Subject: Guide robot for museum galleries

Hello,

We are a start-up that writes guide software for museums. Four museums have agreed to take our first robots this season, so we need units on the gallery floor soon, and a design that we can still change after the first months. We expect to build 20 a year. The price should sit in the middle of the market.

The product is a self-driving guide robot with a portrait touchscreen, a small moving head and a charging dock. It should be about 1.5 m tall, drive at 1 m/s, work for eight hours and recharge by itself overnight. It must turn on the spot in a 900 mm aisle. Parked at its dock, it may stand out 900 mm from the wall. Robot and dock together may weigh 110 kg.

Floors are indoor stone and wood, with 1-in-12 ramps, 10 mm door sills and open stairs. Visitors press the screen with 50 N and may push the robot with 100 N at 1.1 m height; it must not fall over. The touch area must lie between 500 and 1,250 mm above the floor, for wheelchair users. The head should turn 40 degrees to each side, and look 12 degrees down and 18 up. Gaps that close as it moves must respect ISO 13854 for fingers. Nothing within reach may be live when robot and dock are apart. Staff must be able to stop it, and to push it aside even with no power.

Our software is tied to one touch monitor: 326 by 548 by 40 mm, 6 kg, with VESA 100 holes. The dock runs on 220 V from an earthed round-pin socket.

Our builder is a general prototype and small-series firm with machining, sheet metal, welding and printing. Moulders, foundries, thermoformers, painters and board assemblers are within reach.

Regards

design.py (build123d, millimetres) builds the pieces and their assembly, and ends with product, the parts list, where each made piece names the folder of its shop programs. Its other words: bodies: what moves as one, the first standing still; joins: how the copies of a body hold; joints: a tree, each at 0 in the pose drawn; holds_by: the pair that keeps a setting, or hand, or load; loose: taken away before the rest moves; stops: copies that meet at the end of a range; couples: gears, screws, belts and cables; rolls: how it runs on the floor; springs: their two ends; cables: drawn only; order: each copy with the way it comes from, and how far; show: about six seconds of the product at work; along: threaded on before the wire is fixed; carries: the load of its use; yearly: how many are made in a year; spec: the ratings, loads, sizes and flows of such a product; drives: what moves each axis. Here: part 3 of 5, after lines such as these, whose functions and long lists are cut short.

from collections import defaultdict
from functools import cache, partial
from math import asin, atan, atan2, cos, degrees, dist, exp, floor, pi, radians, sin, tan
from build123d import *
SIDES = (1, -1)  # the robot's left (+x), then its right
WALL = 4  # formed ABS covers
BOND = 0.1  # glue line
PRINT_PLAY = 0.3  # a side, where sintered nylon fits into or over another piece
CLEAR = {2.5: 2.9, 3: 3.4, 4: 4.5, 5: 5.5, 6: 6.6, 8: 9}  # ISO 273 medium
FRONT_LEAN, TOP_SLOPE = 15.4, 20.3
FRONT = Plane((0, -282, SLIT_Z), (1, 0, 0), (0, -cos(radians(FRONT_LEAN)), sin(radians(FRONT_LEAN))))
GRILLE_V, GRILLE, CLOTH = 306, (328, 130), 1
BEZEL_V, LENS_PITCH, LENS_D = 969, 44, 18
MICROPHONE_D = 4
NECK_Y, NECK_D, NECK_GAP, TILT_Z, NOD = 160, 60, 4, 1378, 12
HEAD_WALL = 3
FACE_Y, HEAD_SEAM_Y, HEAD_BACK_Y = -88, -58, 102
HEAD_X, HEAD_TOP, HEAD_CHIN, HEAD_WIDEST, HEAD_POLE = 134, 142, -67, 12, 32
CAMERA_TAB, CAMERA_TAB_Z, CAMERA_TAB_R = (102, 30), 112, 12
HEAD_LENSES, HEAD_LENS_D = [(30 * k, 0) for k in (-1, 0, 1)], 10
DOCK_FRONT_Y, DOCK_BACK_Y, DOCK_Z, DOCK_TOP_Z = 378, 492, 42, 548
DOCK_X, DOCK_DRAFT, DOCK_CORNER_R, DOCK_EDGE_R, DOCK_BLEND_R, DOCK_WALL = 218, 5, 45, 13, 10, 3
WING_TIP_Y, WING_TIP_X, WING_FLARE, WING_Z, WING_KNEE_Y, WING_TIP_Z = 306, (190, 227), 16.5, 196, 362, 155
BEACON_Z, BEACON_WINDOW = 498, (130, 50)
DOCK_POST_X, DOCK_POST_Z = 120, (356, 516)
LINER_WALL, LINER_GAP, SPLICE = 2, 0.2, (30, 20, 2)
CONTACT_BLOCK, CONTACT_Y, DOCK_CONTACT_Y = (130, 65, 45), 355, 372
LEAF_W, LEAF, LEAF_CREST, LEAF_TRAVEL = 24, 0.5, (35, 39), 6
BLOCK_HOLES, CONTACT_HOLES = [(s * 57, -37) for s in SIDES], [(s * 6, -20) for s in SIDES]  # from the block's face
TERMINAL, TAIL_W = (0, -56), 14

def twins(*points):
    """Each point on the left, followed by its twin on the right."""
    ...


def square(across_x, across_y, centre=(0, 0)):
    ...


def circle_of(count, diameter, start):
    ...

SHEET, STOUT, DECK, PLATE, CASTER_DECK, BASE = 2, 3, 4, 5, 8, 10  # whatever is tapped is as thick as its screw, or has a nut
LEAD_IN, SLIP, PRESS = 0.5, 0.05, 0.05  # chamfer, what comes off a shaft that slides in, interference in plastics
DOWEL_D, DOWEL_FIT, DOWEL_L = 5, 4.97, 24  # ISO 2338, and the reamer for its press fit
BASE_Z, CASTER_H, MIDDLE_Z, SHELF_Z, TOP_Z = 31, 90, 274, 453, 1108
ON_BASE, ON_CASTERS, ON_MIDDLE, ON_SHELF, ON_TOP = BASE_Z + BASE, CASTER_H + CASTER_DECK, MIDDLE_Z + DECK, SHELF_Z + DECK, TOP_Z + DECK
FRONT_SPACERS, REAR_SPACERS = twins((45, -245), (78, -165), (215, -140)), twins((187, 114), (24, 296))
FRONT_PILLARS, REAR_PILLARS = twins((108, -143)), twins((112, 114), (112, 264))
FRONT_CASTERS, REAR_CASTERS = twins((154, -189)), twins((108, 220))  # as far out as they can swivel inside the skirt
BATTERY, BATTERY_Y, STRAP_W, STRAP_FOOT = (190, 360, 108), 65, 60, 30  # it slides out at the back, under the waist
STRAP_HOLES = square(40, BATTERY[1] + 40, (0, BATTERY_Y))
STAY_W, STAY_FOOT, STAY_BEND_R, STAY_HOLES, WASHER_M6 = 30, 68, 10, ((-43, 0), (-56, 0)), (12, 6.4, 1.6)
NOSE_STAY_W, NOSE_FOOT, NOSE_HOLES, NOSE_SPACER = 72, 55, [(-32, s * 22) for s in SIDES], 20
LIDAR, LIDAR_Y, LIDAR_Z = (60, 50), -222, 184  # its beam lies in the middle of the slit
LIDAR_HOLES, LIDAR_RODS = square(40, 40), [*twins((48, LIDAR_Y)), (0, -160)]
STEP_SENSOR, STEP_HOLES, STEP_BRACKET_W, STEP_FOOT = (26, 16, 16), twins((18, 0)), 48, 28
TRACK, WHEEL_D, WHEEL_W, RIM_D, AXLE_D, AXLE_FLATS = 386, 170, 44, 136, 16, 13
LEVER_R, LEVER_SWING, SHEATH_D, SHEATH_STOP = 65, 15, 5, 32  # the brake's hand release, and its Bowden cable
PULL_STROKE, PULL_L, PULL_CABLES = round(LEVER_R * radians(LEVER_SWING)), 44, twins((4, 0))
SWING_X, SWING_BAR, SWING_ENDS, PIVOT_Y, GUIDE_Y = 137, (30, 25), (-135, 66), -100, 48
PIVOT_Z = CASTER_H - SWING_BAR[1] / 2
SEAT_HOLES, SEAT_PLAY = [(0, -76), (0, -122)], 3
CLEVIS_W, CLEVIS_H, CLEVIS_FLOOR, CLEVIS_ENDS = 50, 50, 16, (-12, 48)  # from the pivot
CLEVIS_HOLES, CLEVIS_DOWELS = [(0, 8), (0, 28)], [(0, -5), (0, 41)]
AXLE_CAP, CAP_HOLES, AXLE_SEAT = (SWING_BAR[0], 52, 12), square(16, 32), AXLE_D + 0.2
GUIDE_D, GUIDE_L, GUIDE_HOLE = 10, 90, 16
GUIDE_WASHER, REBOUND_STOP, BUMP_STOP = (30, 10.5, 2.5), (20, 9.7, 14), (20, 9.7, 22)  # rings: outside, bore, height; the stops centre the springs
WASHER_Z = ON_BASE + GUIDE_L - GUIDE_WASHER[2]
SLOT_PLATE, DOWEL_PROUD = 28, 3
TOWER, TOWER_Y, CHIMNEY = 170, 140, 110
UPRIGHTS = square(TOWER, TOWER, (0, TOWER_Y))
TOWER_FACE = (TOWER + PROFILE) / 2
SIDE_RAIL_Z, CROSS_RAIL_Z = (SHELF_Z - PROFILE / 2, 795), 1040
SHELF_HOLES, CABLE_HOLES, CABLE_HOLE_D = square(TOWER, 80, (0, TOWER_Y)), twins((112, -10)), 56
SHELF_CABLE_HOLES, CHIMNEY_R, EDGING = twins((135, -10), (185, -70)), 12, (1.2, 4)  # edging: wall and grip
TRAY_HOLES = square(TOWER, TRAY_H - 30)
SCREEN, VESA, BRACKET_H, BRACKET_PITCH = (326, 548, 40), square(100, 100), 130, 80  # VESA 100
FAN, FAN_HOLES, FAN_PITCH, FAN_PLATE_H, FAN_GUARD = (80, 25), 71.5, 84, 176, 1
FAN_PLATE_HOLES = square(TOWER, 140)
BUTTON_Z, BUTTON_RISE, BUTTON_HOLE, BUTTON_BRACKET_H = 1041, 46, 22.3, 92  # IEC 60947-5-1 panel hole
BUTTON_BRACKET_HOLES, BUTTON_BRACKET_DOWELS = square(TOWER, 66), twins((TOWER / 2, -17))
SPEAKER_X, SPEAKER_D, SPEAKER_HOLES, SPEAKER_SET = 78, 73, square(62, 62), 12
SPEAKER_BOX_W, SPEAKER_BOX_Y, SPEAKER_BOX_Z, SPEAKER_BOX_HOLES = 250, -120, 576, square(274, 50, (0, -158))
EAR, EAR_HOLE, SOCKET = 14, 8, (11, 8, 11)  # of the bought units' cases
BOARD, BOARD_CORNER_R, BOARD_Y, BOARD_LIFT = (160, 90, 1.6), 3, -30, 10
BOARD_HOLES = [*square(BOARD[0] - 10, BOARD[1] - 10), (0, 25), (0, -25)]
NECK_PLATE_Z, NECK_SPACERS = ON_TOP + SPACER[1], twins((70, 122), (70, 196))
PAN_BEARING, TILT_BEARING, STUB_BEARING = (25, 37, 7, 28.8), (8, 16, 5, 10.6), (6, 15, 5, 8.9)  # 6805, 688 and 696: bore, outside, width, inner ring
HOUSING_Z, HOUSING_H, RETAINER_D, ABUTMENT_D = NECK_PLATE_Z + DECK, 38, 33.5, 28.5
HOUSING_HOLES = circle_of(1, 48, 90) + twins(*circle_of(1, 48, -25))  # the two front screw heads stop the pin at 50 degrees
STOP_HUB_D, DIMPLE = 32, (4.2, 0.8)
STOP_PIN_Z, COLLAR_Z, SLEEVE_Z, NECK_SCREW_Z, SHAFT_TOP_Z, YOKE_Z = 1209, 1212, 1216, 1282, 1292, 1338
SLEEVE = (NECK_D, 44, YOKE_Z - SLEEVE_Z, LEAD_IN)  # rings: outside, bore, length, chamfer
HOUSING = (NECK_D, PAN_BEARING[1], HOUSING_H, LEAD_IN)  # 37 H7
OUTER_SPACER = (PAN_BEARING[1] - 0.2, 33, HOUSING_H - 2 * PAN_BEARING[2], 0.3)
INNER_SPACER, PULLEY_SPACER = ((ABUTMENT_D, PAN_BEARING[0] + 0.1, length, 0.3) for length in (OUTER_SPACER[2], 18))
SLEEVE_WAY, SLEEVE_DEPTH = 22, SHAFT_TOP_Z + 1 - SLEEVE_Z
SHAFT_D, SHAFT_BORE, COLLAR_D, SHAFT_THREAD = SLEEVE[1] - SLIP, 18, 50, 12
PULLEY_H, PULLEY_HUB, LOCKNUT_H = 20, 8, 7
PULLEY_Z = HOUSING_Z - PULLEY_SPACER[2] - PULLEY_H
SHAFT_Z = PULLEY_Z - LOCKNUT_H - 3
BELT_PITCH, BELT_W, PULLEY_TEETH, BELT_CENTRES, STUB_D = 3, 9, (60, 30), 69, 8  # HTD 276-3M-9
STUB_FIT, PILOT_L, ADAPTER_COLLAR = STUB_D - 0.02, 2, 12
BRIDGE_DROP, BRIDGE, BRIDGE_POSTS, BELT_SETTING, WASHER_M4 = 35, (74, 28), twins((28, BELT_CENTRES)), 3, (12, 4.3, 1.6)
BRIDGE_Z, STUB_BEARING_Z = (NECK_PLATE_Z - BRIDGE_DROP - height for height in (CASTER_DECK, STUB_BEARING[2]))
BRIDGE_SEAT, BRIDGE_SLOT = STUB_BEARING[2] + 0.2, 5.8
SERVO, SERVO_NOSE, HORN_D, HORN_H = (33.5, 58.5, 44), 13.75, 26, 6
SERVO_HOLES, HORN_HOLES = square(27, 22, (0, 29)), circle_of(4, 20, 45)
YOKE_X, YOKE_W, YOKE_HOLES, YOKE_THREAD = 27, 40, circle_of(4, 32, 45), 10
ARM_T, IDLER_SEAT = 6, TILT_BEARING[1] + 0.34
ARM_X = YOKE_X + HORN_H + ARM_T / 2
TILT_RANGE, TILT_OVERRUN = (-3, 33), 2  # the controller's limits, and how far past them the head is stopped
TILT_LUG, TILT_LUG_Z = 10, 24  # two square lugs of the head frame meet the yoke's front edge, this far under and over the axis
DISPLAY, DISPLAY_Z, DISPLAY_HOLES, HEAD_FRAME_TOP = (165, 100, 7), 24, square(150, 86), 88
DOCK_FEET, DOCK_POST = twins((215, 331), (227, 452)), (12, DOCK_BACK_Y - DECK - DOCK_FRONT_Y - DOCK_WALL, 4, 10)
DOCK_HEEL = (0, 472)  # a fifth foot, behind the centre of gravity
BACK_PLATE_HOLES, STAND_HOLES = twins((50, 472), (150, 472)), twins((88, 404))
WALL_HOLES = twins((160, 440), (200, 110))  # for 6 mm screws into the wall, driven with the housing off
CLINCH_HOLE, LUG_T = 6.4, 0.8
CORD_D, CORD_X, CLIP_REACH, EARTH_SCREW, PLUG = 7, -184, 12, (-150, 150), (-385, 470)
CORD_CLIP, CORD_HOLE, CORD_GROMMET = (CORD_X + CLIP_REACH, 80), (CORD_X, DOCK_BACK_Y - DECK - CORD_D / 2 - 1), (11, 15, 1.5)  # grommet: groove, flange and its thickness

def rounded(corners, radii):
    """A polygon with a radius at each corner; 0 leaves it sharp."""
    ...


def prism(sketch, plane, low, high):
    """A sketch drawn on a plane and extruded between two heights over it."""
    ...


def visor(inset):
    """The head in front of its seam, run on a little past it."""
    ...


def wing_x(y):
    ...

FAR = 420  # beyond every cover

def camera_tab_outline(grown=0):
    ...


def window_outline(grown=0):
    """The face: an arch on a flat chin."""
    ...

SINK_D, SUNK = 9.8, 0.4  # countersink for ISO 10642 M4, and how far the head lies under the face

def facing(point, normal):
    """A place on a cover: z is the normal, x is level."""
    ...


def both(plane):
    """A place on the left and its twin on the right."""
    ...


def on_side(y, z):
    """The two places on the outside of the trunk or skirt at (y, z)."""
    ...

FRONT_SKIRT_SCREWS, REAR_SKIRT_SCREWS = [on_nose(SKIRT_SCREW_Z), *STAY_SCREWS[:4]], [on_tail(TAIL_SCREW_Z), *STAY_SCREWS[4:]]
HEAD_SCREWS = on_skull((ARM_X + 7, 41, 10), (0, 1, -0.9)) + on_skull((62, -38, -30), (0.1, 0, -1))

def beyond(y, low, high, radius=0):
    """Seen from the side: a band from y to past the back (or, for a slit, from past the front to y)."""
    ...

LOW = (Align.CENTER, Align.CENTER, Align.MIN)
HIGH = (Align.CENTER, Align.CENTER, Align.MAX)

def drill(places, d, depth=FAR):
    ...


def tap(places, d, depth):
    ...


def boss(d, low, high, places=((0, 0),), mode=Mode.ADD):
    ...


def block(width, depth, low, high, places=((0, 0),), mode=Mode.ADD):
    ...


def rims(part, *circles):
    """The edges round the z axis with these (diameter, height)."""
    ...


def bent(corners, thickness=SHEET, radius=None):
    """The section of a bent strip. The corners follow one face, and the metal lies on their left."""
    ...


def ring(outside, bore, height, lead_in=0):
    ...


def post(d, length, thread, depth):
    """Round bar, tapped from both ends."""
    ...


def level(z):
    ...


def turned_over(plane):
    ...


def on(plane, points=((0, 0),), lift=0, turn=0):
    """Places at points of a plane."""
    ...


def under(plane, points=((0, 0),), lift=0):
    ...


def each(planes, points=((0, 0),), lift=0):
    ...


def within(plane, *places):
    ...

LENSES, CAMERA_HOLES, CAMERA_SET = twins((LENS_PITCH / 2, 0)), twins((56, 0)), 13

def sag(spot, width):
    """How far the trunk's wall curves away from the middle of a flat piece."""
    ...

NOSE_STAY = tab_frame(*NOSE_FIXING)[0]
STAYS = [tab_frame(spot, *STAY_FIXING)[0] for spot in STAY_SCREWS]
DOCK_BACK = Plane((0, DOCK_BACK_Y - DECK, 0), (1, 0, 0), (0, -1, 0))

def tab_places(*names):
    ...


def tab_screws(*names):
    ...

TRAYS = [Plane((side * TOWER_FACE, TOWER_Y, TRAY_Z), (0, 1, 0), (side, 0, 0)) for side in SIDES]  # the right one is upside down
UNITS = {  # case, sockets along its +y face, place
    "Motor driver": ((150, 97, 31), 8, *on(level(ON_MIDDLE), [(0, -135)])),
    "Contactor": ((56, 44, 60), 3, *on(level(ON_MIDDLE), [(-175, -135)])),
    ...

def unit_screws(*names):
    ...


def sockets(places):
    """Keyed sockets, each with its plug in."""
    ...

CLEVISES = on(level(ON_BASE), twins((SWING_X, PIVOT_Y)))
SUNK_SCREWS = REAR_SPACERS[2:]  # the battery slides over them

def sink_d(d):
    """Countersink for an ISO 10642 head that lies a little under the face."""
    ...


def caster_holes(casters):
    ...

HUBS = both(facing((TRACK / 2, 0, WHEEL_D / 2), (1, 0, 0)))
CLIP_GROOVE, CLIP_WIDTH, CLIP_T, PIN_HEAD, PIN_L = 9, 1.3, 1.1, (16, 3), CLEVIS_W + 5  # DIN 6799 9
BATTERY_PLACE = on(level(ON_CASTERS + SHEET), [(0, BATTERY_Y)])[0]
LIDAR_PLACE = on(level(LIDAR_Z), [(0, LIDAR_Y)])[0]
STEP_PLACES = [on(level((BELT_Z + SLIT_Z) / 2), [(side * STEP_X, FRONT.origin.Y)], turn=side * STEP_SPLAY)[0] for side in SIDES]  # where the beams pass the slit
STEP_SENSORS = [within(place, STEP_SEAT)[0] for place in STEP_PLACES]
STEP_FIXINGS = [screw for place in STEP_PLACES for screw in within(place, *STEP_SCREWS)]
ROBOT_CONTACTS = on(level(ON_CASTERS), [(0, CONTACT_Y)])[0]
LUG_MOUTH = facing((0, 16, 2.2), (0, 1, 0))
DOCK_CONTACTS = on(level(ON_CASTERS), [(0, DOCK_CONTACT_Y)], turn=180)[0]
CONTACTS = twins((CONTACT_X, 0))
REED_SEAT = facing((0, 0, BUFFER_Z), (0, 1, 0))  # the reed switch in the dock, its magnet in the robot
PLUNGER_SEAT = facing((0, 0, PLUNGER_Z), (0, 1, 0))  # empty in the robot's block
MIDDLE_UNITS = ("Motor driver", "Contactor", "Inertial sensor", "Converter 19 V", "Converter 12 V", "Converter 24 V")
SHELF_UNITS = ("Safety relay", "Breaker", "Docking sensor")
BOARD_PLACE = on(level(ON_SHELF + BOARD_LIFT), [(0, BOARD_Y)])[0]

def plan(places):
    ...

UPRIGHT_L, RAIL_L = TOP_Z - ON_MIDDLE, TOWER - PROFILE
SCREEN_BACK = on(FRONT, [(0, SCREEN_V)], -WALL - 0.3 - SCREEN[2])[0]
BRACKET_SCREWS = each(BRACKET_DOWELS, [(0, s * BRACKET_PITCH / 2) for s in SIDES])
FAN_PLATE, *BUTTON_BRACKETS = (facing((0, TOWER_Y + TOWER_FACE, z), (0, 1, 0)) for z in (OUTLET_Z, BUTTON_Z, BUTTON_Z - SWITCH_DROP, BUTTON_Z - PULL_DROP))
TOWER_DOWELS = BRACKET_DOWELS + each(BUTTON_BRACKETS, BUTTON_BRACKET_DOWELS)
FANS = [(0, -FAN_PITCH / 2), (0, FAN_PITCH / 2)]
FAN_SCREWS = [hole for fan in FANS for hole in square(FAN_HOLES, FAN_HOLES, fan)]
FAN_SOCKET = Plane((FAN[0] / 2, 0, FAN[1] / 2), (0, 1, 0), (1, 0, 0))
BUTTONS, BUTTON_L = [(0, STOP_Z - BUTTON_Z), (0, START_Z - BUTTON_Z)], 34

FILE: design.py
@cache
def make_fan():
    size, depth = FAN
    with BuildPart() as part:
        with BuildSketch():
            RectangleRounded(size, size, 4)
            Circle(size / 2 - 2, mode=Mode.SUBTRACT)
        extrude(amount=depth)
        block(size - 2, 4, 0, 2, [Rot(0, 0, 45), Rot(0, 0, -45)])
        boss(32, 0, depth - 2)
        with Locations((0, 0, depth / 2 + 1)), PolarLocations(25, 7):
            Box(22, 18, 1.2, rotation=(45, 0, 0))
        drill(square(FAN_HOLES, FAN_HOLES), CLEAR[4])
        sockets([FAN_SOCKET])
    return part.part


def make_fan_guard():
    with BuildPart() as part:
        with BuildSketch():
            RectangleRounded(FAN[0], FAN[0], 4)
            for radius in range(37, 10, -7):
                Circle(radius, mode=Mode.SUBTRACT)
                Circle(radius - 5.5)
            for turn in (45, -45):
                Rectangle(FAN[0], 2, rotation=turn)
        extrude(amount=FAN_GUARD)
        drill(square(FAN_HOLES, FAN_HOLES), CLEAR[4])
    return part.part


@cache
def make_button_bracket():
    half = [(-TOWER_FACE, 0), (-62, 0), (-42, BUTTON_RISE)]
    with BuildPart() as part:
        add(prism(bent(half + [(-x, z) for x, z in reversed(half)]), Plane.XZ, -BUTTON_BRACKET_H / 2, BUTTON_BRACKET_H / 2))
        drill(BUTTONS, BUTTON_HOLE)
        drill(BUTTON_BRACKET_HOLES, CLEAR[6])
        drill(BUTTON_BRACKET_DOWELS, CLEAR[DOWEL_D])
    return part.part


def make_stop_button():
    with BuildPart() as part:
        boss(22, -BUTTON_L, 12)
        boss(29, 0, 4)
        boss(40, 12, 24)
        fillet(rims(part, (40, 24)), 7)
    return part.part


@cache
def make_push_button():
    with BuildPart() as part:
        boss(22, -BUTTON_L, 0)
        boss(24, 0, 10)
        boss(17, 10, 11)
    return part.part


SWITCH_BODY = (44, 32)
SWITCH_SOCKETS = under(level(-SHEET - SWITCH_BODY[1]), twins((12, 0)))

def make_main_switch():
    with BuildPart() as part:
        boss(SWITCH_BODY[0], -SHEET - SWITCH_BODY[1], -SHEET)
        boss(22, -SHEET, 11)
        block(4, 20, 11, 27)
        sockets(SWITCH_SOCKETS)
    return part.part


CROSSHEAD = (16, 6 - PULL_L, 14 - PULL_L)  # diameter and both faces


def make_pull_barrel():
    """The two sheaths seat in its inner end."""
    d, back, front = CROSSHEAD
    with BuildPart() as part:
        boss(22, -PULL_L, 0)
        boss(29, 0, 8)
        boss(d + 0.1, back, front + PULL_STROKE, mode=Mode.SUBTRACT)
        boss(10.1, back, 8, mode=Mode.SUBTRACT)
        boss(SHEATH_D + 0.2, -PULL_L, back, PULL_CABLES, Mode.SUBTRACT)
    return part.part


def make_pull_knob():
    """Its crosshead draws both cables; the staff's key locks it in or out."""
    with BuildPart() as part:
        boss(36, 20, 30)
        fillet(part.edges().filter_by(GeomType.CIRCLE), 4)
        boss(10, CROSSHEAD[2], 20)
        boss(*CROSSHEAD)
        block(2, 8, 24, 30, mode=Mode.SUBTRACT)
    return part.part


def make_charge_socket():
    with BuildPart() as part:
        boss(22, -BUTTON_L, 0)
        boss(24, 0, 10)
        drill(on(level(10), circle_of(3, 9, 90)), 2.5, 12)
    return part.part


SPEAKERS = on(FRONT, twins((SPEAKER_X, GRILLE_V)), -SPEAKER_SET)
SPEAKER_DEPTH = 34
SPEAKER_LEADS = [speaker.offset(-SPEAKER_DEPTH) for speaker in SPEAKERS]


def make_speaker_box():
    baffle = SPEAKERS[0].origin
    front = [(baffle.Y + (z - baffle.Z) * tan(radians(FRONT_LEAN)), z) for z in (SPEAKER_BOX_Z, ON_SHELF)]
    with BuildSketch() as side:
        add(rounded([*front, (SPEAKER_BOX_Y, ON_SHELF), (SPEAKER_BOX_Y, SPEAKER_BOX_Z)], [5] * 4))
    with BuildSketch() as room:
        offset(side.sketch, -3)
    with BuildPart() as part:
        add(prism(side.sketch, Plane.YZ, -SPEAKER_BOX_W / 2, SPEAKER_BOX_W / 2))
        block(SPEAKER_BOX_W + 42, 68, ON_SHELF, ON_SHELF + 6, [(0, sum(y for _, y in SPEAKER_BOX_HOLES) / 4)])
        add([prism(room.sketch, Plane.YZ, *sorted((s * 1.5, s * (SPEAKER_BOX_W / 2 - 3)))) for s in SIDES], mode=Mode.SUBTRACT)
        boss(8, -10, -1, each(SPEAKERS, SPEAKER_HOLES))
        drill(each(SPEAKERS, SPEAKER_HOLES), 2.3, 8)
        drill(SPEAKERS, SPEAKER_D + 1, 5)
        drill(SPEAKER_LEADS, 6)
        drill(on(level(ON_SHELF), SPEAKER_BOX_HOLES), CLEAR[4], 10)
    return part.part


@cache
def make_speaker():
    with BuildPart() as part:
        with BuildSketch():
            RectangleRounded(80, 80, 9)
        extrude(amount=2.5)
        Cone(20, SPEAKER_D / 2, 18, align=HIGH)
        boss(50, -SPEAKER_DEPTH, -17)
        with Locations((0, 0, 2.5)):
            Cone(11, SPEAKER_D / 2 - 2, 13, align=HIGH, mode=Mode.SUBTRACT)
        drill(SPEAKER_HOLES, CLEAR[3])
    return part.part


def make_control_board():
    with BuildPart() as part:
        with BuildSketch():
            RectangleRounded(*BOARD[:2], BOARD_CORNER_R)
        extrude(amount=BOARD[2])
        drill(BOARD_HOLES, 3.2)
    return part.part


CAMERA_SOCKET, MICROPHONE_SOCKET = turned_over(level(-22)), Plane((20, 7, -4), (1, 0, 0), (0, 1, 0))


def make_depth_camera():
    with BuildPart() as part:
        block(124, 22, -SHEET, 0)
        block(98, 22, -22, 0)
        boss(LENS_D, 0, CAMERA_SET - 5.5, LENSES)
        drill(CAMERA_HOLES, CLEAR[3])
        sockets([CAMERA_SOCKET])
    return part.part


def make_microphone():
    with BuildPart() as part:
        block(70, 14, -8, 0)
        drill([(0, 0)], MICROPHONE_D, 2)
        block(9, 6, 0, SOCKET[1], [MICROPHONE_SOCKET])
    return part.part


# ---------------------------------------------------------------- neck

NECK = on(level(0), [(0, NECK_Y)])[0]
PAN_SERVO = Plane((0, NECK_Y + BELT_CENTRES, HOUSING_Z), (-1, 0, 0), (0, 0, -1))
TILT_SERVO = Plane((YOKE_X, NECK_Y, TILT_Z), (0, 1, 0), (1, 0, 0))
SERVO_SOCKETS = [Plane((s * SERVO[0] / 2, 20, -34), (0, 1, 0), (s, 0, 0)) for s in SIDES]


def make_neck_plate():
    corners = [(84, -52), (84, 50), (26, BELT_CENTRES + 16), (26, BELT_CENTRES + 50)]
    with BuildPart() as part:
        with BuildSketch():
            add(rounded(corners + [(-x, y) for x, y in reversed(corners)], [8] * 8))
            with Locations((0, BELT_CENTRES)):  # the servo slides to tension the belt
                SlotCenterToCenter(BELT_SETTING, HORN_D + 3, rotation=90, mode=Mode.SUBTRACT)
                with Locations(*SERVO_HOLES):
                    SlotCenterToCenter(BELT_SETTING, 3, rotation=90, mode=Mode.SUBTRACT)
        extrude(amount=DECK)
        Hole(RETAINER_D / 2)
        drill(HOUSING_HOLES + BRIDGE_POSTS, 4)
        drill([(x, y - NECK_Y) for x, y in NECK_SPACERS], CLEAR[8])
    return part.part


def bridge_blank():
    with BuildPart() as part:
        with BuildSketch():
            with Locations((0, BELT_CENTRES)):
                SlotOverall(*BRIDGE)
            with Locations(*BRIDGE_POSTS):
                SlotCenterToCenter(BELT_SETTING, BRIDGE_SLOT, rotation=90, mode=Mode.SUBTRACT)
        extrude(amount=CASTER_DECK)
        drill([(0, BELT_CENTRES)], STUB_BEARING[1] - 2)
    return part.part


def make_bearing_bridge():
    """Its bearing lies 9.5 under the belt and the servo's 32 over it, so that the servo gets 39 N of the belt's 170. It is screwed tight once the belt is set."""
    with BuildPart() as part:
        add(bridge_blank())
        with Locations((0, BELT_CENTRES, CASTER_DECK)):
            CounterSinkHole(STUB_BEARING[1] / 2, STUB_BEARING[1] / 2 + LEAD_IN, BRIDGE_SEAT, 90)  # 15 H7
    return part.part


def make_neck_housing():
    with BuildPart() as part:
        add(ring(*HOUSING))
        drill(HOUSING_HOLES, CLEAR[4])
    return part.part


def make_bearing_cap():
    with BuildPart() as part:
        add(ring(NECK_D, RETAINER_D, STOUT))
        drill(HOUSING_HOLES, CLEAR[4])
    return part.part


def make_outer_spacer():
    return ring(*OUTER_SPACER)


def make_inner_spacer():
    return ring(*INNER_SPACER)


def make_pulley_spacer():
    return ring(*PULLEY_SPACER)


JOURNAL_D, RELIEF = PAN_BEARING[0] - 0.01, (22.6, 3)  # 25 h6; M25 x 1.5 for a KM5 locknut
STOP_PIN = facing((0, -STOP_HUB_D / 2, STOP_PIN_Z - SHAFT_Z), (0, -1, 0))
SHAFT_SCREW, SLEEVE_SCREW = (facing((d / 2, 0, NECK_SCREW_Z - z), (1, 0, 0)) for d, z in ((SHAFT_D, SHAFT_Z), (NECK_D, SLEEVE_Z)))


def make_neck_shaft():
    top = SHAFT_TOP_Z - SHAFT_Z
    with BuildPart() as part:
        boss(PAN_BEARING[0], 0, SHAFT_THREAD)
        boss(RELIEF[0], 0, top)
        boss(JOURNAL_D, SHAFT_THREAD + RELIEF[1], top)
        boss(ABUTMENT_D, HOUSING_Z + HOUSING_H - SHAFT_Z, top)
        boss(STOP_HUB_D, HOUSING_Z + HOUSING_H + 1 - SHAFT_Z, top)
        boss(COLLAR_D, COLLAR_Z - SHAFT_Z, SLEEVE_Z - SHAFT_Z)
        boss(SHAFT_D, SLEEVE_Z - SHAFT_Z, top)
        Hole(SHAFT_BORE / 2)
        chamfer(rims(part, (PAN_BEARING[0], 0), (SHAFT_D, top), (SHAFT_BORE, 0), (SHAFT_BORE, top)), 2 * LEAD_IN)
        drill([SHAFT_SCREW], 5, SHAFT_D / 2)
        drill([STOP_PIN], DOWEL_FIT, 10)
    return part.part


def make_neck_sleeve():
    """It carries the yoke and stands on the shaft's collar; with its one screw out, the whole head lifts off."""
    outside, bore, length, lead_in = SLEEVE
    with BuildPart() as part:
        boss(outside, 0, length)
        Hole(SLEEVE_WAY / 2)
        boss(bore, 0, SLEEVE_DEPTH, mode=Mode.SUBTRACT)
        chamfer(rims(part, (outside, 0), (bore, 0), (outside, length), (SLEEVE_WAY, length)), lead_in)
        tap(on(level(length), YOKE_HOLES), 4, YOKE_THREAD)
        with Locations(SLEEVE_SCREW):
            CounterSinkHole(CLEAR[5] / 2, sink_d(5) / 2, outside / 2, 90)
    return part.part


def pulley_d(teeth):
    return teeth * BELT_PITCH / pi - 0.76


def pulley(teeth, bore):
    rim = PULLEY_H - PULLEY_HUB
    with BuildPart() as part:
        with BuildSketch():
            Circle(pulley_d(teeth) / 2)
            with PolarLocations(pulley_d(teeth) / 2 - 0.3, teeth):
                Circle(0.95, mode=Mode.SUBTRACT)
        extrude(amount=rim)
        for low in (0, rim - 1):
            boss(pulley_d(teeth) + 4, low, low + 1)
        boss(bore + 12, rim, PULLEY_H)
        Hole(bore / 2)
        drill([set_screw_place(bore)], 4, 6)
    return part.part


def set_screw_place(bore):
    return facing((bore / 2 + 5, 0, PULLEY_H - PULLEY_HUB / 2), (1, 0, 0))


def make_neck_pulley():
    return pulley(PULLEY_TEETH[0], PAN_BEARING[0])


def make_servo_pulley():
    return pulley(PULLEY_TEETH[1], STUB_D)


def make_belt():
    large, small = (pulley_d(teeth) / 2 for teeth in PULLEY_TEETH)
    lean = asin((large - small) / BELT_CENTRES)
    with BuildPart() as part:
        with BuildSketch():
            for back, mode in ((1.2, Mode.ADD), (0, Mode.SUBTRACT)):
                a, b, c, d = twins(*[((r + back) * cos(lean), y + (r + back) * sin(lean)) for r, y in ((large, 0), (small, BELT_CENTRES))])
                with BuildLine():
                    ThreePointArc(b, (0, -large - back), a)
                    Line(a, c)
                    ThreePointArc(c, (0, BELT_CENTRES + small + back), d)
                    Line(d, b)
                make_face(mode=mode)
        extrude(amount=BELT_W)
    return part.part


STUB_Z, ADAPTER_L = (HOUSING_Z - HORN_H - z for z in (PULLEY_Z + PULLEY_H, STUB_BEARING_Z - LEAD_IN))
STUB_SHOULDER = ADAPTER_L - LEAD_IN - STUB_BEARING[2]
DIMPLE_PLACE = facing((STUB_FIT / 2, 0, STUB_Z + PULLEY_HUB / 2), (1, 0, 0))


def make_horn_adapter():
    """It is piloted in the servo's horn and carries the small pulley, whose set screw sits in a dimple; its far end runs in the bridge's bearing."""
    with BuildPart() as part:
        boss(HORN_D, 0, STOUT)
        boss(ADAPTER_COLLAR, 0, STUB_Z)
        boss(STUB_FIT, -PILOT_L, STUB_SHOULDER)
        boss(STUB_BEARING[0], 0, ADAPTER_L)  # 6 k5
        chamfer(rims(part, (STUB_FIT, -PILOT_L), (STUB_BEARING[0], ADAPTER_L)), LEAD_IN)
        drill(HORN_HOLES, CLEAR[2.5])
        drill([DIMPLE_PLACE], *DIMPLE)
        with Locations(DIMPLE_PLACE.offset(-DIMPLE[1])):
            Cone(0, DIMPLE[0] / 2, 0.3 * DIMPLE[0], align=HIGH, mode=Mode.SUBTRACT)
    return part.part


def make_locknut():
    with BuildPart() as part:
        add(ring(38, PAN_BEARING[0], LOCKNUT_H))
        with PolarLocations(19, 4):
            Box(4, 5, LOCKNUT_H, align=LOW, mode=Mode.SUBTRACT)
    return part.part


@cache
def make_servo_case():
    with BuildPart() as part:
        with BuildSketch(), Locations((0, SERVO[1] / 2 - SERVO_NOSE)):
            RectangleRounded(*SERVO[:2], 3)
        extrude(amount=-SERVO[2])
        boss(12.1, -8, 0, mode=Mode.SUBTRACT)
        boss(20.2, -10.1, -5.9, mode=Mode.SUBTRACT)
        drill(SERVO_HOLES, 2.5, 5)
        sockets(SERVO_SOCKETS)
    return part.part


@cache
def make_servo_horn():
    with BuildPart() as part:
        boss(HORN_D, 0.5, HORN_H)
        boss(12, -8, 1)
        boss(20, -10, -6)
        drill([(0, 0, HORN_H)], STUB_D, 3)
        drill(on(level(HORN_H), HORN_HOLES), 2.5, 5.5)
    return part.part


def make_yoke():
    """One leg carries the servo; the other carries the idler, and its front edge stops the head both ways."""
    half, axis = YOKE_X + STOUT, TILT_Z - YOKE_Z
    left, right = (Plane((s * half, 0, axis), (0, 1, 0), (1, 0, 0)) for s in SIDES)
    with BuildPart() as part:
        add(prism(bent([(-half, axis + TILT_LUG_Z + TILT_LUG / 2), (-half, 0), (half, 0), (half, axis + 46)], STOUT), Plane.XZ, -YOKE_W / 2, YOKE_W / 2))
        drill([(0, 0)], SHAFT_BORE + 2, STOUT)
        drill(YOKE_HOLES, CLEAR[4], STOUT)
        drill([left], HORN_D + 2, STOUT)
        drill(on(left, SERVO_HOLES), 3, STOUT)
        drill([right], 6, STOUT)
    return part.part


def inner_ring(bore, _, width, shoulder):
    return ring(shoulder, bore, width)


def outer_ring(_, outside, width, shoulder):
    return ring(outside, shoulder + 0.2, width)


@cache
def make_pan_inner_ring():
    return inner_ring(*PAN_BEARING)


@cache
def make_pan_outer_ring():
    return outer_ring(*PAN_BEARING)


def make_stub_inner_ring():
    return inner_ring(*STUB_BEARING)


def make_stub_outer_ring():
    return outer_ring(*STUB_BEARING)


def make_tilt_inner_ring():
    return inner_ring(*TILT_BEARING)


def make_tilt_outer_ring():
    return outer_ring(*TILT_BEARING)


# ---------------------------------------------------------------- inside the head

FACE = Plane.XZ.offset(-FACE_Y - HEAD_WALL - BOND)  # behind the face window, looking forward
DISPLAY_PLACE = on(FACE, [(0, DISPLAY_Z)], -DISPLAY[2] - 0.3)[0]
DISPLAY_SOCKET = under(Plane.XY, [(0, -32)])[0]
HEAD_CAMERA = on(FACE, [(0, CAMERA_TAB_Z)], -2)[0]
HEAD_CAMERA_SOCKET = turned_over(level(-6))
HEAD_BOSSES = [spot.offset(-HEAD_WALL - 0.3) for spot in HEAD_SCREWS]
ARM_FACES = both(facing((ARM_X + ARM_T / 2, 0, 0), (1, 0, 0)))
TILT_LUGS = [
    Plane.YZ.location * Rot(0, 0, limit + way * TILT_OVERRUN - NOD) * Pos(-(YOKE_W + TILT_LUG) / 2, way * TILT_LUG_Z)
    for limit, way in zip(TILT_RANGE, (-1, 1))
]


def make_head_frame():
    """Face plate, display tub, two arms to the tilt axis, two stop lugs and four stalks for the back shell."""
    floor_y = DISPLAY_PLACE.origin.Y + SHEET
    with BuildSketch() as arm:
        Polygon((floor_y - 1, DISPLAY_Z - 48), (0, -15), (0, 15), (floor_y - 1, DISPLAY_Z + 26), align=None)
        Circle(17)
        tail = HEAD_BOSSES[0].offset(-13).origin
        SlotCenterPoint((tail.Y / 2, tail.Z / 2), (0, 0), 12)
    with BuildPart() as part:
        add(visor(HEAD_WALL + BOND))
        add(prism(beyond((FACE_Y, FACE.origin.Y + 3), HEAD_CHIN, HEAD_FRAME_TOP), Plane.YZ, -FAR, FAR), mode=Mode.INTERSECT)
        block(DISPLAY[0] + 7, DISPLAY[1] + 7, -SHEET, DISPLAY[2], [DISPLAY_PLACE])
        add([prism(arm.sketch, Plane.YZ, s * ARM_X - ARM_T / 2, s * ARM_X + ARM_T / 2) for s in SIDES])
        block(TILT_LUG, TILT_LUG, -ARM_X - ARM_T / 2, -YOKE_X, TILT_LUGS)  # beside the idler, whose bearing takes the push and spares the servo's
        for spot in HEAD_BOSSES[2:]:
            root = spot.offset(-11).origin
            block(8, 9, FACE.origin.Y - root.Y, -1, on(FACE, [(root.X, root.Z)]))
        boss(11, -17, 0, HEAD_BOSSES)
        drill(HEAD_BOSSES, 5, 9)
        block(DISPLAY[0] + 1, DISPLAY[1] + 1, 0, 2 * DISPLAY[2], [DISPLAY_PLACE], Mode.SUBTRACT)
        block(2 * YOKE_X, DISPLAY[1] - 20, -SHEET, 0, [DISPLAY_PLACE], Mode.SUBTRACT)
        drill(on(DISPLAY_PLACE, DISPLAY_HOLES), CLEAR[3], SHEET)
        drill(on(ARM_FACES[0], HORN_HOLES), CLEAR[2.5], ARM_T)
        drill(ARM_FACES[1:], TILT_BEARING[1] - 2.5, ARM_T)
        with Locations(ARM_FACES[1]):
            CounterSinkHole(IDLER_SEAT / 2, IDLER_SEAT / 2 + LEAD_IN, TILT_BEARING[2], 90)  # a sintered seat holds no press fit: the ring is bonded
    return part.part


def make_face_window():
    with BuildPart() as part:
        with BuildSketch():
            add(window_outline(0.2))
            add(camera_tab_outline(0.3), mode=Mode.SUBTRACT)
        extrude(amount=HEAD_WALL)
    return part.part


def make_camera_tab():
    with BuildPart() as part:
        add(prism(camera_tab_outline(4), FACE, -2, 1))
        add(visor(HEAD_WALL + BOND), mode=Mode.INTERSECT)
        add(prism(camera_tab_outline(0.2), FACE, -2, HEAD_WALL + 3))
        fillet(part.faces().sort_by(Axis.Y)[0].edges(), 2)
        with BuildSketch(HEAD_CAMERA.offset(HEAD_WALL + 3.5)):
            SlotOverall(CAMERA_TAB[0] - 24, CAMERA_TAB[1] - 14)
        extrude(amount=2, mode=Mode.SUBTRACT)
        drill(on(HEAD_CAMERA, HEAD_LENSES), HEAD_LENS_D + 2 * PRINT_PLAY)
    return part.part


def make_head_camera():
    with BuildPart() as part:
        block(76, 16, -6, 0)
        boss(HEAD_LENS_D, 0, HEAD_WALL + 3, HEAD_LENSES)
        sockets([HEAD_CAMERA_SOCKET])
    return part.part


def make_face_display():
    with BuildPart() as part:
        Box(*DISPLAY, align=LOW)
        drill(DISPLAY_HOLES, 3, 5)
        sockets([DISPLAY_SOCKET])
    return part.part


# ---------------------------------------------------------------- inside the dock

DOCK_UNITS = ("Charger", "Charge relay", "Beacon")
DOCK_POSTS = [point for z in DOCK_POST_Z for point in twins((DOCK_POST_X, z))]


def make_dock_floor():
    corners = [(WING_TIP_X[0] - 5, DOCK_FRONT_Y + 1), (WING_TIP_X[0] + 1, WING_TIP_Y + 1), (WING_TIP_X[1] - 1, WING_TIP_Y + 1), (wing_x(DOCK_BACK_Y) - 1, DOCK_BACK_Y)]
    with BuildPart() as part:
        add(prism(rounded(corners + [(-x, y) for x, y in reversed(corners)], (3, 12, 12, 3, 3, 12, 12, 3)), Plane.XY, 0, PLATE))
        drill([*DOCK_FEET, DOCK_HEEL], 8)
        drill([*plan(tab_screws("Toe tab")), *BACK_PLATE_HOLES, *STAND_HOLES], 4)
        drill([CORD_HOLE], CORD_GROMMET[0])
        block(CORD_D + 1, 2 * CORD_D, 0, PLATE, [(CORD_X, DOCK_BACK_Y)], Mode.SUBTRACT)
    return part.part


def make_dock_back():
    gap, flange = DOCK_WALL + 1, 170
    wing, tower = wing_x(DOCK_BACK_Y - DECK) - gap, DOCK_X - gap
    corners = [(flange, DOCK_Z + 2 * DECK), (flange, DOCK_Z + 3 * DECK), (wing, DOCK_Z + 3 * DECK), (wing, WING_Z - gap - 1), (tower, WING_Z - gap - 1), (tower, DOCK_TOP_Z - gap - 1)]
    radii = [0, 0, 3, DOCK_EDGE_R, 1, DOCK_CORNER_R - gap]
    with BuildPart() as part:
        add(prism(rounded(corners + [(-x, z) for x, z in reversed(corners)], radii + radii[::-1]), DOCK_BACK, -DECK, 0))
        add(prism(bent([(DOCK_BACK_Y - 32, DOCK_Z), (DOCK_BACK_Y, DOCK_Z), (DOCK_BACK_Y, DOCK_Z + 3 * DECK)], DECK), Plane.YZ, -flange, flange))
        drill(on(level(DOCK_Z), BACK_PLATE_HOLES) + on(DOCK_BACK, DOCK_POSTS), CLEAR[4], DECK)
        drill(on(level(DOCK_Z), [DOCK_HEEL]), CLEAR[8], DECK)
        drill(on(DOCK_BACK, WALL_HOLES), CLEAR[6], DECK)
        drill(tab_screws("Tower tab", "Wing tab") + unit_screws(*DOCK_UNITS) + on(DOCK_BACK, [EARTH_SCREW, CORD_CLIP]), 4, 2 * DECK)
    return part.part


def make_beacon_window():
    with BuildPart() as part:
        with BuildSketch():
            RectangleRounded(*BEACON_WINDOW, 3.5)
        extrude(amount=DOCK_WALL)
    return part.part


@cache
def make_dock_post():
    return post(*DOCK_POST)


def make_contact_stand():
    half = [(-100, 0), (-72, 0), (-72, ON_CASTERS - DOCK_Z)]
    middle = STAND_HOLES[0][1]
    with BuildPart() as part:
        add(prism(bent([(x, z - SHEET * (z > 0)) for x, z in half + [(-x, z) for x, z in reversed(half)]]), Plane.XZ, -middle - 18, -middle + 18))
        drill(STAND_HOLES, CLEAR[4])
        drill(plan(on(DOCK_CONTACTS, BLOCK_HOLES)), CLINCH_HOLE)
    return part.part


@cache
def make_dock_foot():
    with BuildPart() as part:
        with BuildSketch(Plane.XZ):
            Polygon((0, 0), (20, 0), (20, 4), (7, 9), (4, 9), (4, DOCK_Z + 10), (0, DOCK_Z + 10), align=None)
        revolve(axis=Axis.Z)
    return part.part


def make_clinch_nut():
    with BuildPart() as part:
        boss(8.7, 0, 2)
        boss(CLINCH_HOLE, -0.9, 0)
        Hole(2.5)
    return part.part


def make_lock_washer():
    """Its sprung teeth keep a terminal tight, and bite through paint."""
    return ring(8, 4.3, LUG_T)


@cache
def make_lug():
    with BuildPart() as part:
        boss(8, 0, LUG_T)
        block(4, 8, 0, LUG_T, [(0, 5)])
        boss(4.6, -8, 0, [LUG_MOUTH])
        drill([(0, 0)], 4.3)
        drill([LUG_MOUTH], 3.2, 5)
    return part.part


def make_cord_clip():
    eye = Plane((0, CLIP_REACH, CORD_D / 2 + 1), (0, 1, 0), (1, 0, 0))
    with BuildPart() as part:
        block(12, 18, 0, SHEET, [(0, 3)])
        boss(CORD_D + 1.9, -6, 6, [eye])
        drill([eye], CORD_D - 0.6)  # it squeezes the sheath
        Hole(CLEAR[4] / 2)
    return part.part


def make_cord_grommet():
    groove, flange, thick = CORD_GROMMET
    with BuildPart() as part:
        boss(groove, 0, PLATE)
        for low in (-thick, PLATE):
            boss(flange, low, low + thick)
        Hole(CORD_D / 2)
    return part.part


PLUG_PLACE = Plane((*PLUG, 18.5), (0, 0, 1), (-1, 0, 0))


def make_mains_plug():
    """CEE 7/4."""
    with BuildPart() as part:
        boss(37, 0, 18)
        Cone(6, 16, 30, align=HIGH)
        boss(4.8, 18, 37, [(0, 9.5), (0, -9.5)])
    return part.part


# ---------------------------------------------------------------- standard parts

BUTTON_HEADS = {3: (5.7, 1.65, 2), 4: (7.6, 2.2, 2.5), 5: (9.5, 2.75, 3), 6: (10.5, 3.3, 4), 8: (14, 4.4, 5)}  # across, high, key
CAP_HEADS = {2.5: (4.5, 2.5, 2), 4: (7, 4, 3), 5: (8.5, 5, 4), 6: (10, 6, 5)}


def hexagon(flats, low, high, mode=Mode.ADD):
    with BuildSketch(level(low)) as section:
        RegularPolygon(flats / 2, 6, major_radius=False)
    extrude(section.sketch, high - low, mode=mode)


@cache
def make_button_screw(d, length):
    across, high, key = BUTTON_HEADS[d]
    with BuildPart() as part:
        with BuildSketch(Plane.XZ):
            with BuildLine():
                Polyline((0.2 * across, high), (0, high), (0, -length), (d / 2, -length), (d / 2, 0), (across / 2, 0), (across / 2, 0.15 * high))
                ThreePointArc((across / 2, 0.15 * high), (0.38 * across, 0.65 * high), (0.2 * across, high))
            make_face()
        revolve(axis=Axis.Z)
        hexagon(key, 0.35 * high, high, Mode.SUBTRACT)
    return part.part


@cache
def make_cap_screw(d, length):
    across, high, key = CAP_HEADS[d]
    with BuildPart() as part:
        boss(across, 0, high)
        boss(d, -length, 0)
        hexagon(key, 0.45 * high, high, Mode.SUBTRACT)
    return part.part


@cache
def make_sunk_screw(d, length):
    with BuildPart() as part:
        Cone(d / 2, 1.12 * d, 0.62 * d, align=HIGH)
        boss(d, -length, 0)
        hexagon(BUTTON_HEADS[d][2], -0.45 * d, 0, Mode.SUBTRACT)
    return part.part


@cache
def make_speaker_screw():
    with BuildPart() as part:
        boss(5.5, 0, 2.4)
        fillet(rims(part, (5.5, 2.4)), 1)
        boss(2.9, -9.5, 0)
        chamfer(rims(part, (2.9, -9.5)), 1.1)
        block(3, 0.7, 1.1, 2.4, [Rot(0, 0, 0), Rot(0, 0, 90)], Mode.SUBTRACT)
    return part.part


def shoulder_screw(d, length, thread, thread_length):
    with BuildPart() as part:
        boss(1.6 * d, 0, 0.7 * d)
        boss(d, -length, 0)
        boss(thread, -length - thread_length, 0)
        hexagon(d / 2, 0.3 * d, d, Mode.SUBTRACT)
    return part.part


@cache
def make_guide_screw():
    return shoulder_screw(GUIDE_D, GUIDE_L, 8, 13)


IDLER_L, IDLER_THREAD = 10, 11  # ISO 7379


def make_idler_screw():
    return shoulder_screw(TILT_BEARING[0], IDLER_L, 6, IDLER_THREAD)


@cache
def make_set_screw():
    with BuildPart() as part:
        boss(4, -5, 0)
        chamfer(rims(part, (4, -5)), 0.45)
        hexagon(2, -2, 0, Mode.SUBTRACT)
    return part.part


@cache
def make_nut(d, flats, high):
    with BuildPart() as part:
        hexagon(flats, 0, high)
        Hole(d / 2)
    return part.part


@cache
def make_washer(outside, bore, thickness):
    return ring(outside, bore, thickness)


ROD_L = 110


@cache
def make_levelling_rod():
    with BuildPart() as part:
        boss(6, -ROD_L, 0)
    return part.part


@cache
def make_dowel(length):
    with BuildPart() as part:
        boss(DOWEL_D, 0, length)
        chamfer(part.edges().filter_by(GeomType.CIRCLE), 0.3)
    return part.part


@cache
def make_insert(d, length):
    with BuildPart() as part:
        boss(d + 1, -length, 0)
        Hole(d / 2)
    return part.part


@cache
def make_hexagon_spacer(d, flats, length):
    with BuildPart() as part:
        hexagon(flats, 0, length)
        boss(d, -2 * d, 0)
        drill([(0, 0, length)], d, 2 * d)
    return part.part


# ---------------------------------------------------------------- where each copy goes, in the order of assembly

PLACES, BODIES, JOINS = defaultdict(list), defaultdict(list, chassis=[]), []
UP, DOWN, AHEAD, BEHIND, LEFTWARD = (0, 0, 1), (0, 0, -1), (0, -1, 0), (0, 1, 0), (1, 0, 0)
HANDS = {1: "left", -1: "right"}


def listed(vector, digits=3):
    return [round(value, digits) + 0.0 for value in vector]


def fit(piece, places=(Plane.XY,), way=None, travel=30, body="chassis", join=None, **words):
    """Places copies of a piece and gives their steps. They come from the given way, or each along its own z."""
    steps = {}
    for place in places:
        PLACES[piece].append(place.location)
        BODIES[body].append(last(piece))
        if join:
            JOINS.append([last(piece), *join])
        heading = listed(way or place.z_dir, 5)
        steps.setdefault(tuple(heading), {"put": [], **(words or {"from": heading, "travel": travel})})["put"].append(last(piece))
    return list(steps.values())


def last(piece):
    return f"{piece}-{len(PLACES[piece])}"


def together(*fits):
    """The parts of one bought unit go in as one."""
    return [{**fits[0][0], "put": [copy for steps in fits for step in steps for copy in step["put"]]}]


def sequence(*fits):
    return [step for steps in fits for step in steps]


def group(name, way, travel, *fits, then=None):
    """Built aside. It leaves its place by the way and the travel, and may go on by a second move."""
    moves = {"path": [listed(Vector(way) * travel), listed(then)]} if then else {"from": listed(way, 5), "travel": travel}
    return [{"group": name, "steps": sequence(*fits)}, {"put": ["@" + name], **moves}]


def glued_to(copy):
    return copy, "glue"


def fit_tabs(*names):
    return sequence(*[fit(name, tab_places(name)) for name in names], fit("Screw M4x8", tab_screws(*names)))


def fit_stays(places, way):
    holes = each(places, STAY_HOLES, CASTER_DECK)
    return fit("Skirt stay", places, way) + fit("Washer M6", holes) + fit("Cap screw M6x16", each(holes, lift=WASHER_M6[2]))


def fit_units(*names):
    return sequence(*[fit(name, [UNITS[name][2]]) for name in names], fit("Screw M4x6", unit_screws(*names)))


def fit_cover_screws(spots, body="chassis"):
    return fit("Cover screw", [spot.offset(-SUNK - 0.02) for spot in spots], body=body)


def fit_cliffs(spots, skirt):
    return sequence(*[fit("Cliff pocket", [spot], DOWN, 50, join=glued_to(skirt)) + fit("Cliff sensor", [spot], DOWN, 60, join=glued_to(last("Cliff pocket"))) for spot in spots])


def fit_splices(fixings, *glued):
    steps = []
    for fixing in fixings:
        for side, spot in zip(SIDES, on_side(*fixing)):
            steps += fit("Splice", under(spot, lift=-WALL - sag(spot, SPLICE[0])))
            JOINS.extend([last("Splice"), *glued_to(name.format(HANDS[side].title()))] for name in glued)
    return steps


CASTERS = dict(zip(("front left", "front right", "rear left", "rear right"), FRONT_CASTERS + REAR_CASTERS))
CASTER_BODIES = dict(zip(CASTERS, ("left arm", "right arm", "chassis", "chassis")))


def fit_caster(name):
    place, body = on(Plane.XY, [CASTERS[name]]), CASTER_BODIES[name]
    unit = together(fit("Caster plate", place, DOWN, body=body), fit("Caster fork", place, body=name + " fork"), fit("Caster wheel", place, body=name + " roller"))
    return unit + fit("Screw M6x10", under(level(CASTER_H - 2.5), caster_holes([CASTERS[name]])), body=body)

def drive_unit(side):
    hand, out = HANDS[side], (side, 0, 0)
    arm, wheel = hand + " arm", hand + " wheel"
    x, guide, clevis = side * SWING_X, [(side * SWING_X, GUIDE_Y)], CLEVISES[side < 0]
    hub = [HUBS[side < 0]]
    pivot = facing((x, PIVOT_Y, PIVOT_Z), (-side, 0, 0))
    cap = on(level(WHEEL_D / 2 + AXLE_FLATS / 2), [(x, 0)])
    seat = Plane((x, 0, CASTER_H + CASTER_DECK / 2), out, (0, 0, side)).offset(-CASTER_DECK / 2)
    return sequence(
        group(
            hand + " clevis", UP, 30,
            fit("Clevis", [clevis]),
            fit("Dowel", under(clevis, CLEVIS_DOWELS, CLEVIS_FLOOR - 1), join=(last("Clevis"), "press")),
        ),
        fit("Screw M8x25", under(clevis, CLEVIS_HOLES, -BASE)),
        fit("Rebound stop", on(level(ON_BASE), guide)),
        fit("Lower spring", on(level(ON_BASE), guide)),
        group(
            arm, UP, 120,
            fit("Swing arm", on(level(PIVOT_Z), [(x, 0)]), body=arm),
            fit("Pivot bush", on(pivot, lift=SWING_BAR[0] / 2) + under(pivot, lift=-SWING_BAR[0] / 2), body=arm, join=(last("Swing arm"), "press")),
            fit("Caster seat", [seat], UP, body=arm),
            fit("Screw M8x25", each(on(level(ON_CASTERS), [(x, 0)]), SEAT_HOLES), body=arm),
            fit_caster("front " + hand),
            together(
                fit("Hub stator", hub, UP, body=arm),
                fit("Hub brake", hub, body=arm),
                fit("Release lever", hub, body=hand + " lever"),
                fit("Hub rotor", hub, body=wheel),
                fit("Tyre", hub, body=wheel),
            ),
            fit("Axle cap", cap, body=arm),
            fit("Cap screw M6x25", each(cap, CAP_HOLES, AXLE_CAP[2]), body=arm),
        ),
        fit("Pivot pin", under(pivot, lift=CLEVIS_W / 2), pivot.z_dir, PIN_L + 5),
        fit("Pivot clip", on(turned_over(pivot), lift=CLEVIS_W / 2 + 0.12, turn=90), UP),
        fit("Upper spring", on(level(CASTER_H), guide)),
        group(
            hand + " guide screw", UP, GUIDE_L + 20,
            fit("Guide screw", on(level(ON_BASE + GUIDE_L), guide), join=(last("Rebound stop"), "press")),
            fit("Guide washer", on(level(WASHER_Z), guide), DOWN, GUIDE_L + 20),
            fit("Bump stop", on(level(WASHER_Z - BUMP_STOP[2]), guide), DOWN, GUIDE_L + 20, join=(last("Guide screw"), "press")),
        ),
    )


def lug_places(place, thickness, turn):
    return [on(top, [TERMINAL], thickness, side * turn)[0] for side, top in zip(SIDES, on(place, CONTACTS, CONTACT_BLOCK[1]))]


ROBOT_LUGS, DOCK_LUGS = lug_places(ROBOT_CONTACTS, SHEET, 90), lug_places(DOCK_CONTACTS, LEAF, 180)


def fit_contacts(place, contact, thickness, lugs, *sensors):
    tops = on(place, CONTACTS, CONTACT_BLOCK[1])
    return group(
        "block with " + contact.lower(), UP, 20,
        fit("Contact block", [place]),
        *[fit(sensor, within(place, seat), join=(last("Contact block"), "press")) for sensor, seat in zip(sensors, (REED_SEAT, PLUNGER_SEAT))],
        fit(contact, tops),
        fit("Screw M4x10", each(tops, CONTACT_HOLES, thickness)),
        fit("Contact lug", lugs),
        fit("Lock washer", each(lugs, lift=LUG_T)),
        fit("Screw M4x8", each(lugs, lift=2 * LUG_T)),
        fit("Nut M4", [nut for lug in lugs for nut in under(lug, lift=-thickness)]),
    ) + fit("Cap screw M5x70", on(place, BLOCK_HOLES, CONTACT_BLOCK[1]), travel=75)


def chassis():
    spacers = FRONT_SPACERS + REAR_SPACERS
    return sequence(
        fit("Base plate", [level(BASE_Z)]),
        fit("Spacer", on(level(ON_BASE), spacers)),
        fit("Screw M8x25", under(level(BASE_Z), spacers)),
        fit_tabs("Tail tab"),
        *[drive_unit(side) for side in SIDES],
        *[
            group(
                end + " deck", UP, 120,
                fit(end.title() + " deck", [level(CASTER_H)]),
                fit("Pillar", on(level(ON_CASTERS), pillars)),
                fit("Screw M8x25", under(level(CASTER_H), pillars)),
                *[fit_caster(name) for name in casters],
            )
            for end, pillars, casters in (("front", FRONT_PILLARS, ()), ("rear", REAR_PILLARS, ("rear left", "rear right")))
        ],
        fit("Screw M8x25", on(level(ON_CASTERS), [point for point in spacers if point not in SUNK_SCREWS])),
        fit("Sunk screw M8x25", on(level(ON_CASTERS - SUNK), SUNK_SCREWS)),
        fit_stays(STAYS[:6], UP),
        fit("Nose stay", [NOSE_STAY]),
        fit("Screw M6x12", on(NOSE_STAY, NOSE_HOLES, PLATE)),
        fit("Nose spacer", [FRONT_SKIRT_SCREWS[0].offset(-WALL - NOSE_SPACER)]),
        fit("Battery tray", [level(ON_CASTERS)]),
        fit("Battery strap", on(BATTERY_PLACE, turn=180)),
        fit("Screw M5x10", on(level(ON_CASTERS + 2 * SHEET), STRAP_HOLES[2:])),
        fit("Levelling rod", on(level(CASTER_H + ROD_L - 6), LIDAR_RODS)),
        fit("Nut M6", on(level(ON_CASTERS), LIDAR_RODS), travel=ROD_L),
        fit("Nut M6", under(level(LIDAR_Z - DECK), LIDAR_RODS), UP),
        group("lidar", UP, 60, fit("Lidar plate", [level(LIDAR_Z - DECK)]), fit("Lidar", [LIDAR_PLACE]), fit("Screw M3x8", under(LIDAR_PLACE, LIDAR_HOLES, -DECK))),
        fit("Nut M6", on(level(LIDAR_Z), LIDAR_RODS)),
    )


def battery():
    """It goes in from behind under the finished frame, and is pulled out by its loops once the rear skirt, the last two stays and the contact block are off."""
    return sequence(
        fit("Battery", [BATTERY_PLACE], BEHIND, BATTERY[1] + 100),
        fit("Battery strap", [BATTERY_PLACE], travel=15),
        fit("Screw M5x10", on(level(ON_CASTERS + 2 * SHEET), STRAP_HOLES[:2])),
        fit_stays(STAYS[6:], BEHIND),
        fit_contacts(ROBOT_CONTACTS, "Contact plate", SHEET, ROBOT_LUGS, "Docking magnet"),
    )


def side_rails(z):
    return [facing((x, TOWER_Y - RAIL_L / 2, z), BEHIND) for x, _ in UPRIGHTS[:2]]


def rail_screws(places):
    return fit("Slot plate", places) + fit("Screw M8x50", each(places, lift=DECK), travel=55)


def side_rail_screws(z):
    return rail_screws([facing((x, TOWER_Y + s * TOWER_FACE, z), (0, s, 0)) for s in SIDES for x, _ in UPRIGHTS[:2]])


def tower():
    slot_nuts = each(TRAYS, TRAY_HOLES) + BRACKET_SCREWS + on(FAN_PLATE, FAN_PLATE_HOLES) + each(BUTTON_BRACKETS, BUTTON_BRACKET_HOLES)
    return sequence(
        group(
            "tower", UP, 60,
            fit("Middle deck", [level(MIDDLE_Z)]),
            fit("Upright", on(level(ON_MIDDLE), UPRIGHTS)),
            fit("Screw M8x20", under(level(MIDDLE_Z), UPRIGHTS)),
            fit_tabs("Lower flank tab", "Waist tab"),
            fit_units("Charge diode"),
            fit("Step bracket", STEP_PLACES, DOWN),
            fit("Screw M4x8", STEP_FIXINGS),
            fit("Step sensor", STEP_SENSORS),
            fit("Screw M3x6", each(STEP_SENSORS, STEP_HOLES, SHEET)),
        ),
        fit("Screw M8x20", on(level(ON_MIDDLE), FRONT_PILLARS + REAR_PILLARS)),
        fit_units(*MIDDLE_UNITS),
        *[
            group(HANDS[side] + " shelf rail", (side, 0, 0), 40, fit("Rail", [rail]), fit("Slot nut", on(level(SHELF_Z), SHELF_HOLES[side < 0 :: 2]), BEHIND, RAIL_L))
            for side, rail in zip(SIDES, side_rails(SIDE_RAIL_Z[0]))
        ],
        side_rail_screws(SIDE_RAIL_Z[0]),
        group("shelf", UP, UPRIGHT_L, fit("Shelf", [level(SHELF_Z)]), fit_tabs("Apron tab", "Lower hatch tab"), fit_units(*SHELF_UNITS)),
        fit("Screw M6x12", on(level(ON_SHELF), SHELF_HOLES)),
        fit("Slot nut", slot_nuts, UP, TOP_Z - SHELF_Z),
        *[fit("Dowel", [place.offset(DOWEL_PROUD - DOWEL_L)], join=(f"Upright-{k}", "press")) for place, k in zip(TOWER_DOWELS, (3, 4, 2, 1, 2, 1, 2, 1))],
        fit("Rail", side_rails(SIDE_RAIL_Z[1]), UP, TOP_Z - SHELF_Z),
        side_rail_screws(SIDE_RAIL_Z[1]),
        fit("Rail", [facing((-RAIL_L / 2, y, CROSS_RAIL_Z), LEFTWARD) for _, y in UPRIGHTS[::2]], UP, 100),
        rail_screws([place for _, y in UPRIGHTS[::2] for place in both(facing((TOWER_FACE, y, CROSS_RAIL_Z), LEFTWARD))]),
        group(
            "top plate", UP, 80,
            fit("Top plate", [level(TOP_Z)]),
            fit("Spacer", on(level(ON_TOP), NECK_SPACERS)),
            fit("Screw M8x20", under(level(TOP_Z), NECK_SPACERS)),
            fit_tabs("Upper hatch tab", "Panel tab", "Upper flank tab"),
        ),
        fit("Screw M8x20", on(level(ON_TOP), UPRIGHTS)),
        fit("Edge strip", [place for z in (MIDDLE_Z, SHELF_Z, TOP_Z) for place in on(level(z), [(0, TOWER_Y)], DECK / 2)], in_place="wound"),
        fit("Grommet", on(level(MIDDLE_Z), CABLE_HOLES, DECK / 2) + on(level(SHELF_Z), SHELF_CABLE_HOLES, DECK / 2), in_place="wound"),
    )


STOP_BUTTON, START_BUTTON, MAIN_SWITCH, RELEASE_BUTTON, BRAKE_PULL, CHARGE_SOCKET = each(BUTTON_BRACKETS, BUTTONS, BUTTON_RISE + SHEET)


def electronics():
    return sequence(
        fit("Board spacer", on(BOARD_PLACE, BOARD_HOLES, -BOARD_LIFT)),
        fit("Control board", [BOARD_PLACE]),
        fit("Screw M3x6", on(BOARD_PLACE, BOARD_HOLES, BOARD[2])),
        fit("Speaker box"),
        fit("Screw M4x10", on(level(ON_SHELF + 6), SPEAKER_BOX_HOLES)),
        fit("Speaker", SPEAKERS, travel=SPEAKER_DEPTH + 5),
        fit("Speaker screw", each(SPEAKERS, SPEAKER_HOLES, 2.5)),
        fit("Tray", TRAYS),
        fit("Screw M6x12", each(TRAYS, TRAY_HOLES, DECK)),
        fit_units("Navigation computer", "Router", "Interface computer", "Amplifier"),
        group("screen", AHEAD, 80, fit("Touchscreen", [SCREEN_BACK]), fit("Screen bracket", [SCREEN_BACK], -FRONT.z_dir), fit("Screw M4x10", under(SCREEN_BACK, VESA, -SHEET))),
        fit("Screw M6x10", each(BRACKET_SCREWS, lift=SHEET)),
        fit("Fan plate", [FAN_PLATE]),
        fit("Screw M6x12", on(FAN_PLATE, FAN_PLATE_HOLES, DECK)),
        fit("Fan", on(FAN_PLATE, FANS, DECK)),
        fit("Fan guard", on(FAN_PLATE, FANS, DECK + FAN[1])),
        fit("Screw M4x30", on(FAN_PLATE, FAN_SCREWS, DECK + FAN[1] + FAN_GUARD), travel=35),
        group(
            "buttons", BEHIND, 60,
            fit("Button bracket", BUTTON_BRACKETS[:1]),
            fit("Stop button", [STOP_BUTTON], travel=40),
            fit("Start button", [START_BUTTON], travel=40),
            fit("Button nut", under(BUTTON_BRACKETS[0], BUTTONS, BUTTON_RISE), travel=40),
        ),
        group(
            "main switch", BEHIND, 60,
            fit("Button bracket", BUTTON_BRACKETS[1:2]),
            fit("Release button", [RELEASE_BUTTON], travel=40),
            fit("Button nut", under(RELEASE_BUTTON, lift=-SHEET), travel=40),
            fit("Main switch", [MAIN_SWITCH], AHEAD, 80),
            fit("Button nut", [MAIN_SWITCH]),
        ),
        group(
            "brake pull", BEHIND, 60,
            fit("Button bracket", BUTTON_BRACKETS[2:]),
            together(fit("Pull barrel", [BRAKE_PULL], travel=PULL_L + 5), fit("Pull knob", [BRAKE_PULL], body="pull knob")),
            fit("Charge socket", [CHARGE_SOCKET], travel=40),
            fit("Button nut", under(BUTTON_BRACKETS[2], BUTTONS, BUTTON_RISE), travel=PULL_L + 5),
        ),
        fit("Screw M6x10", each(BUTTON_BRACKETS, BUTTON_BRACKET_HOLES, SHEET)),
    )


def pan_bearing(z):
    return together(fit("Pan outer ring", on(NECK, lift=z), travel=HOUSING_H + 5), fit("Pan inner ring", on(NECK, lift=z), body="neck"))
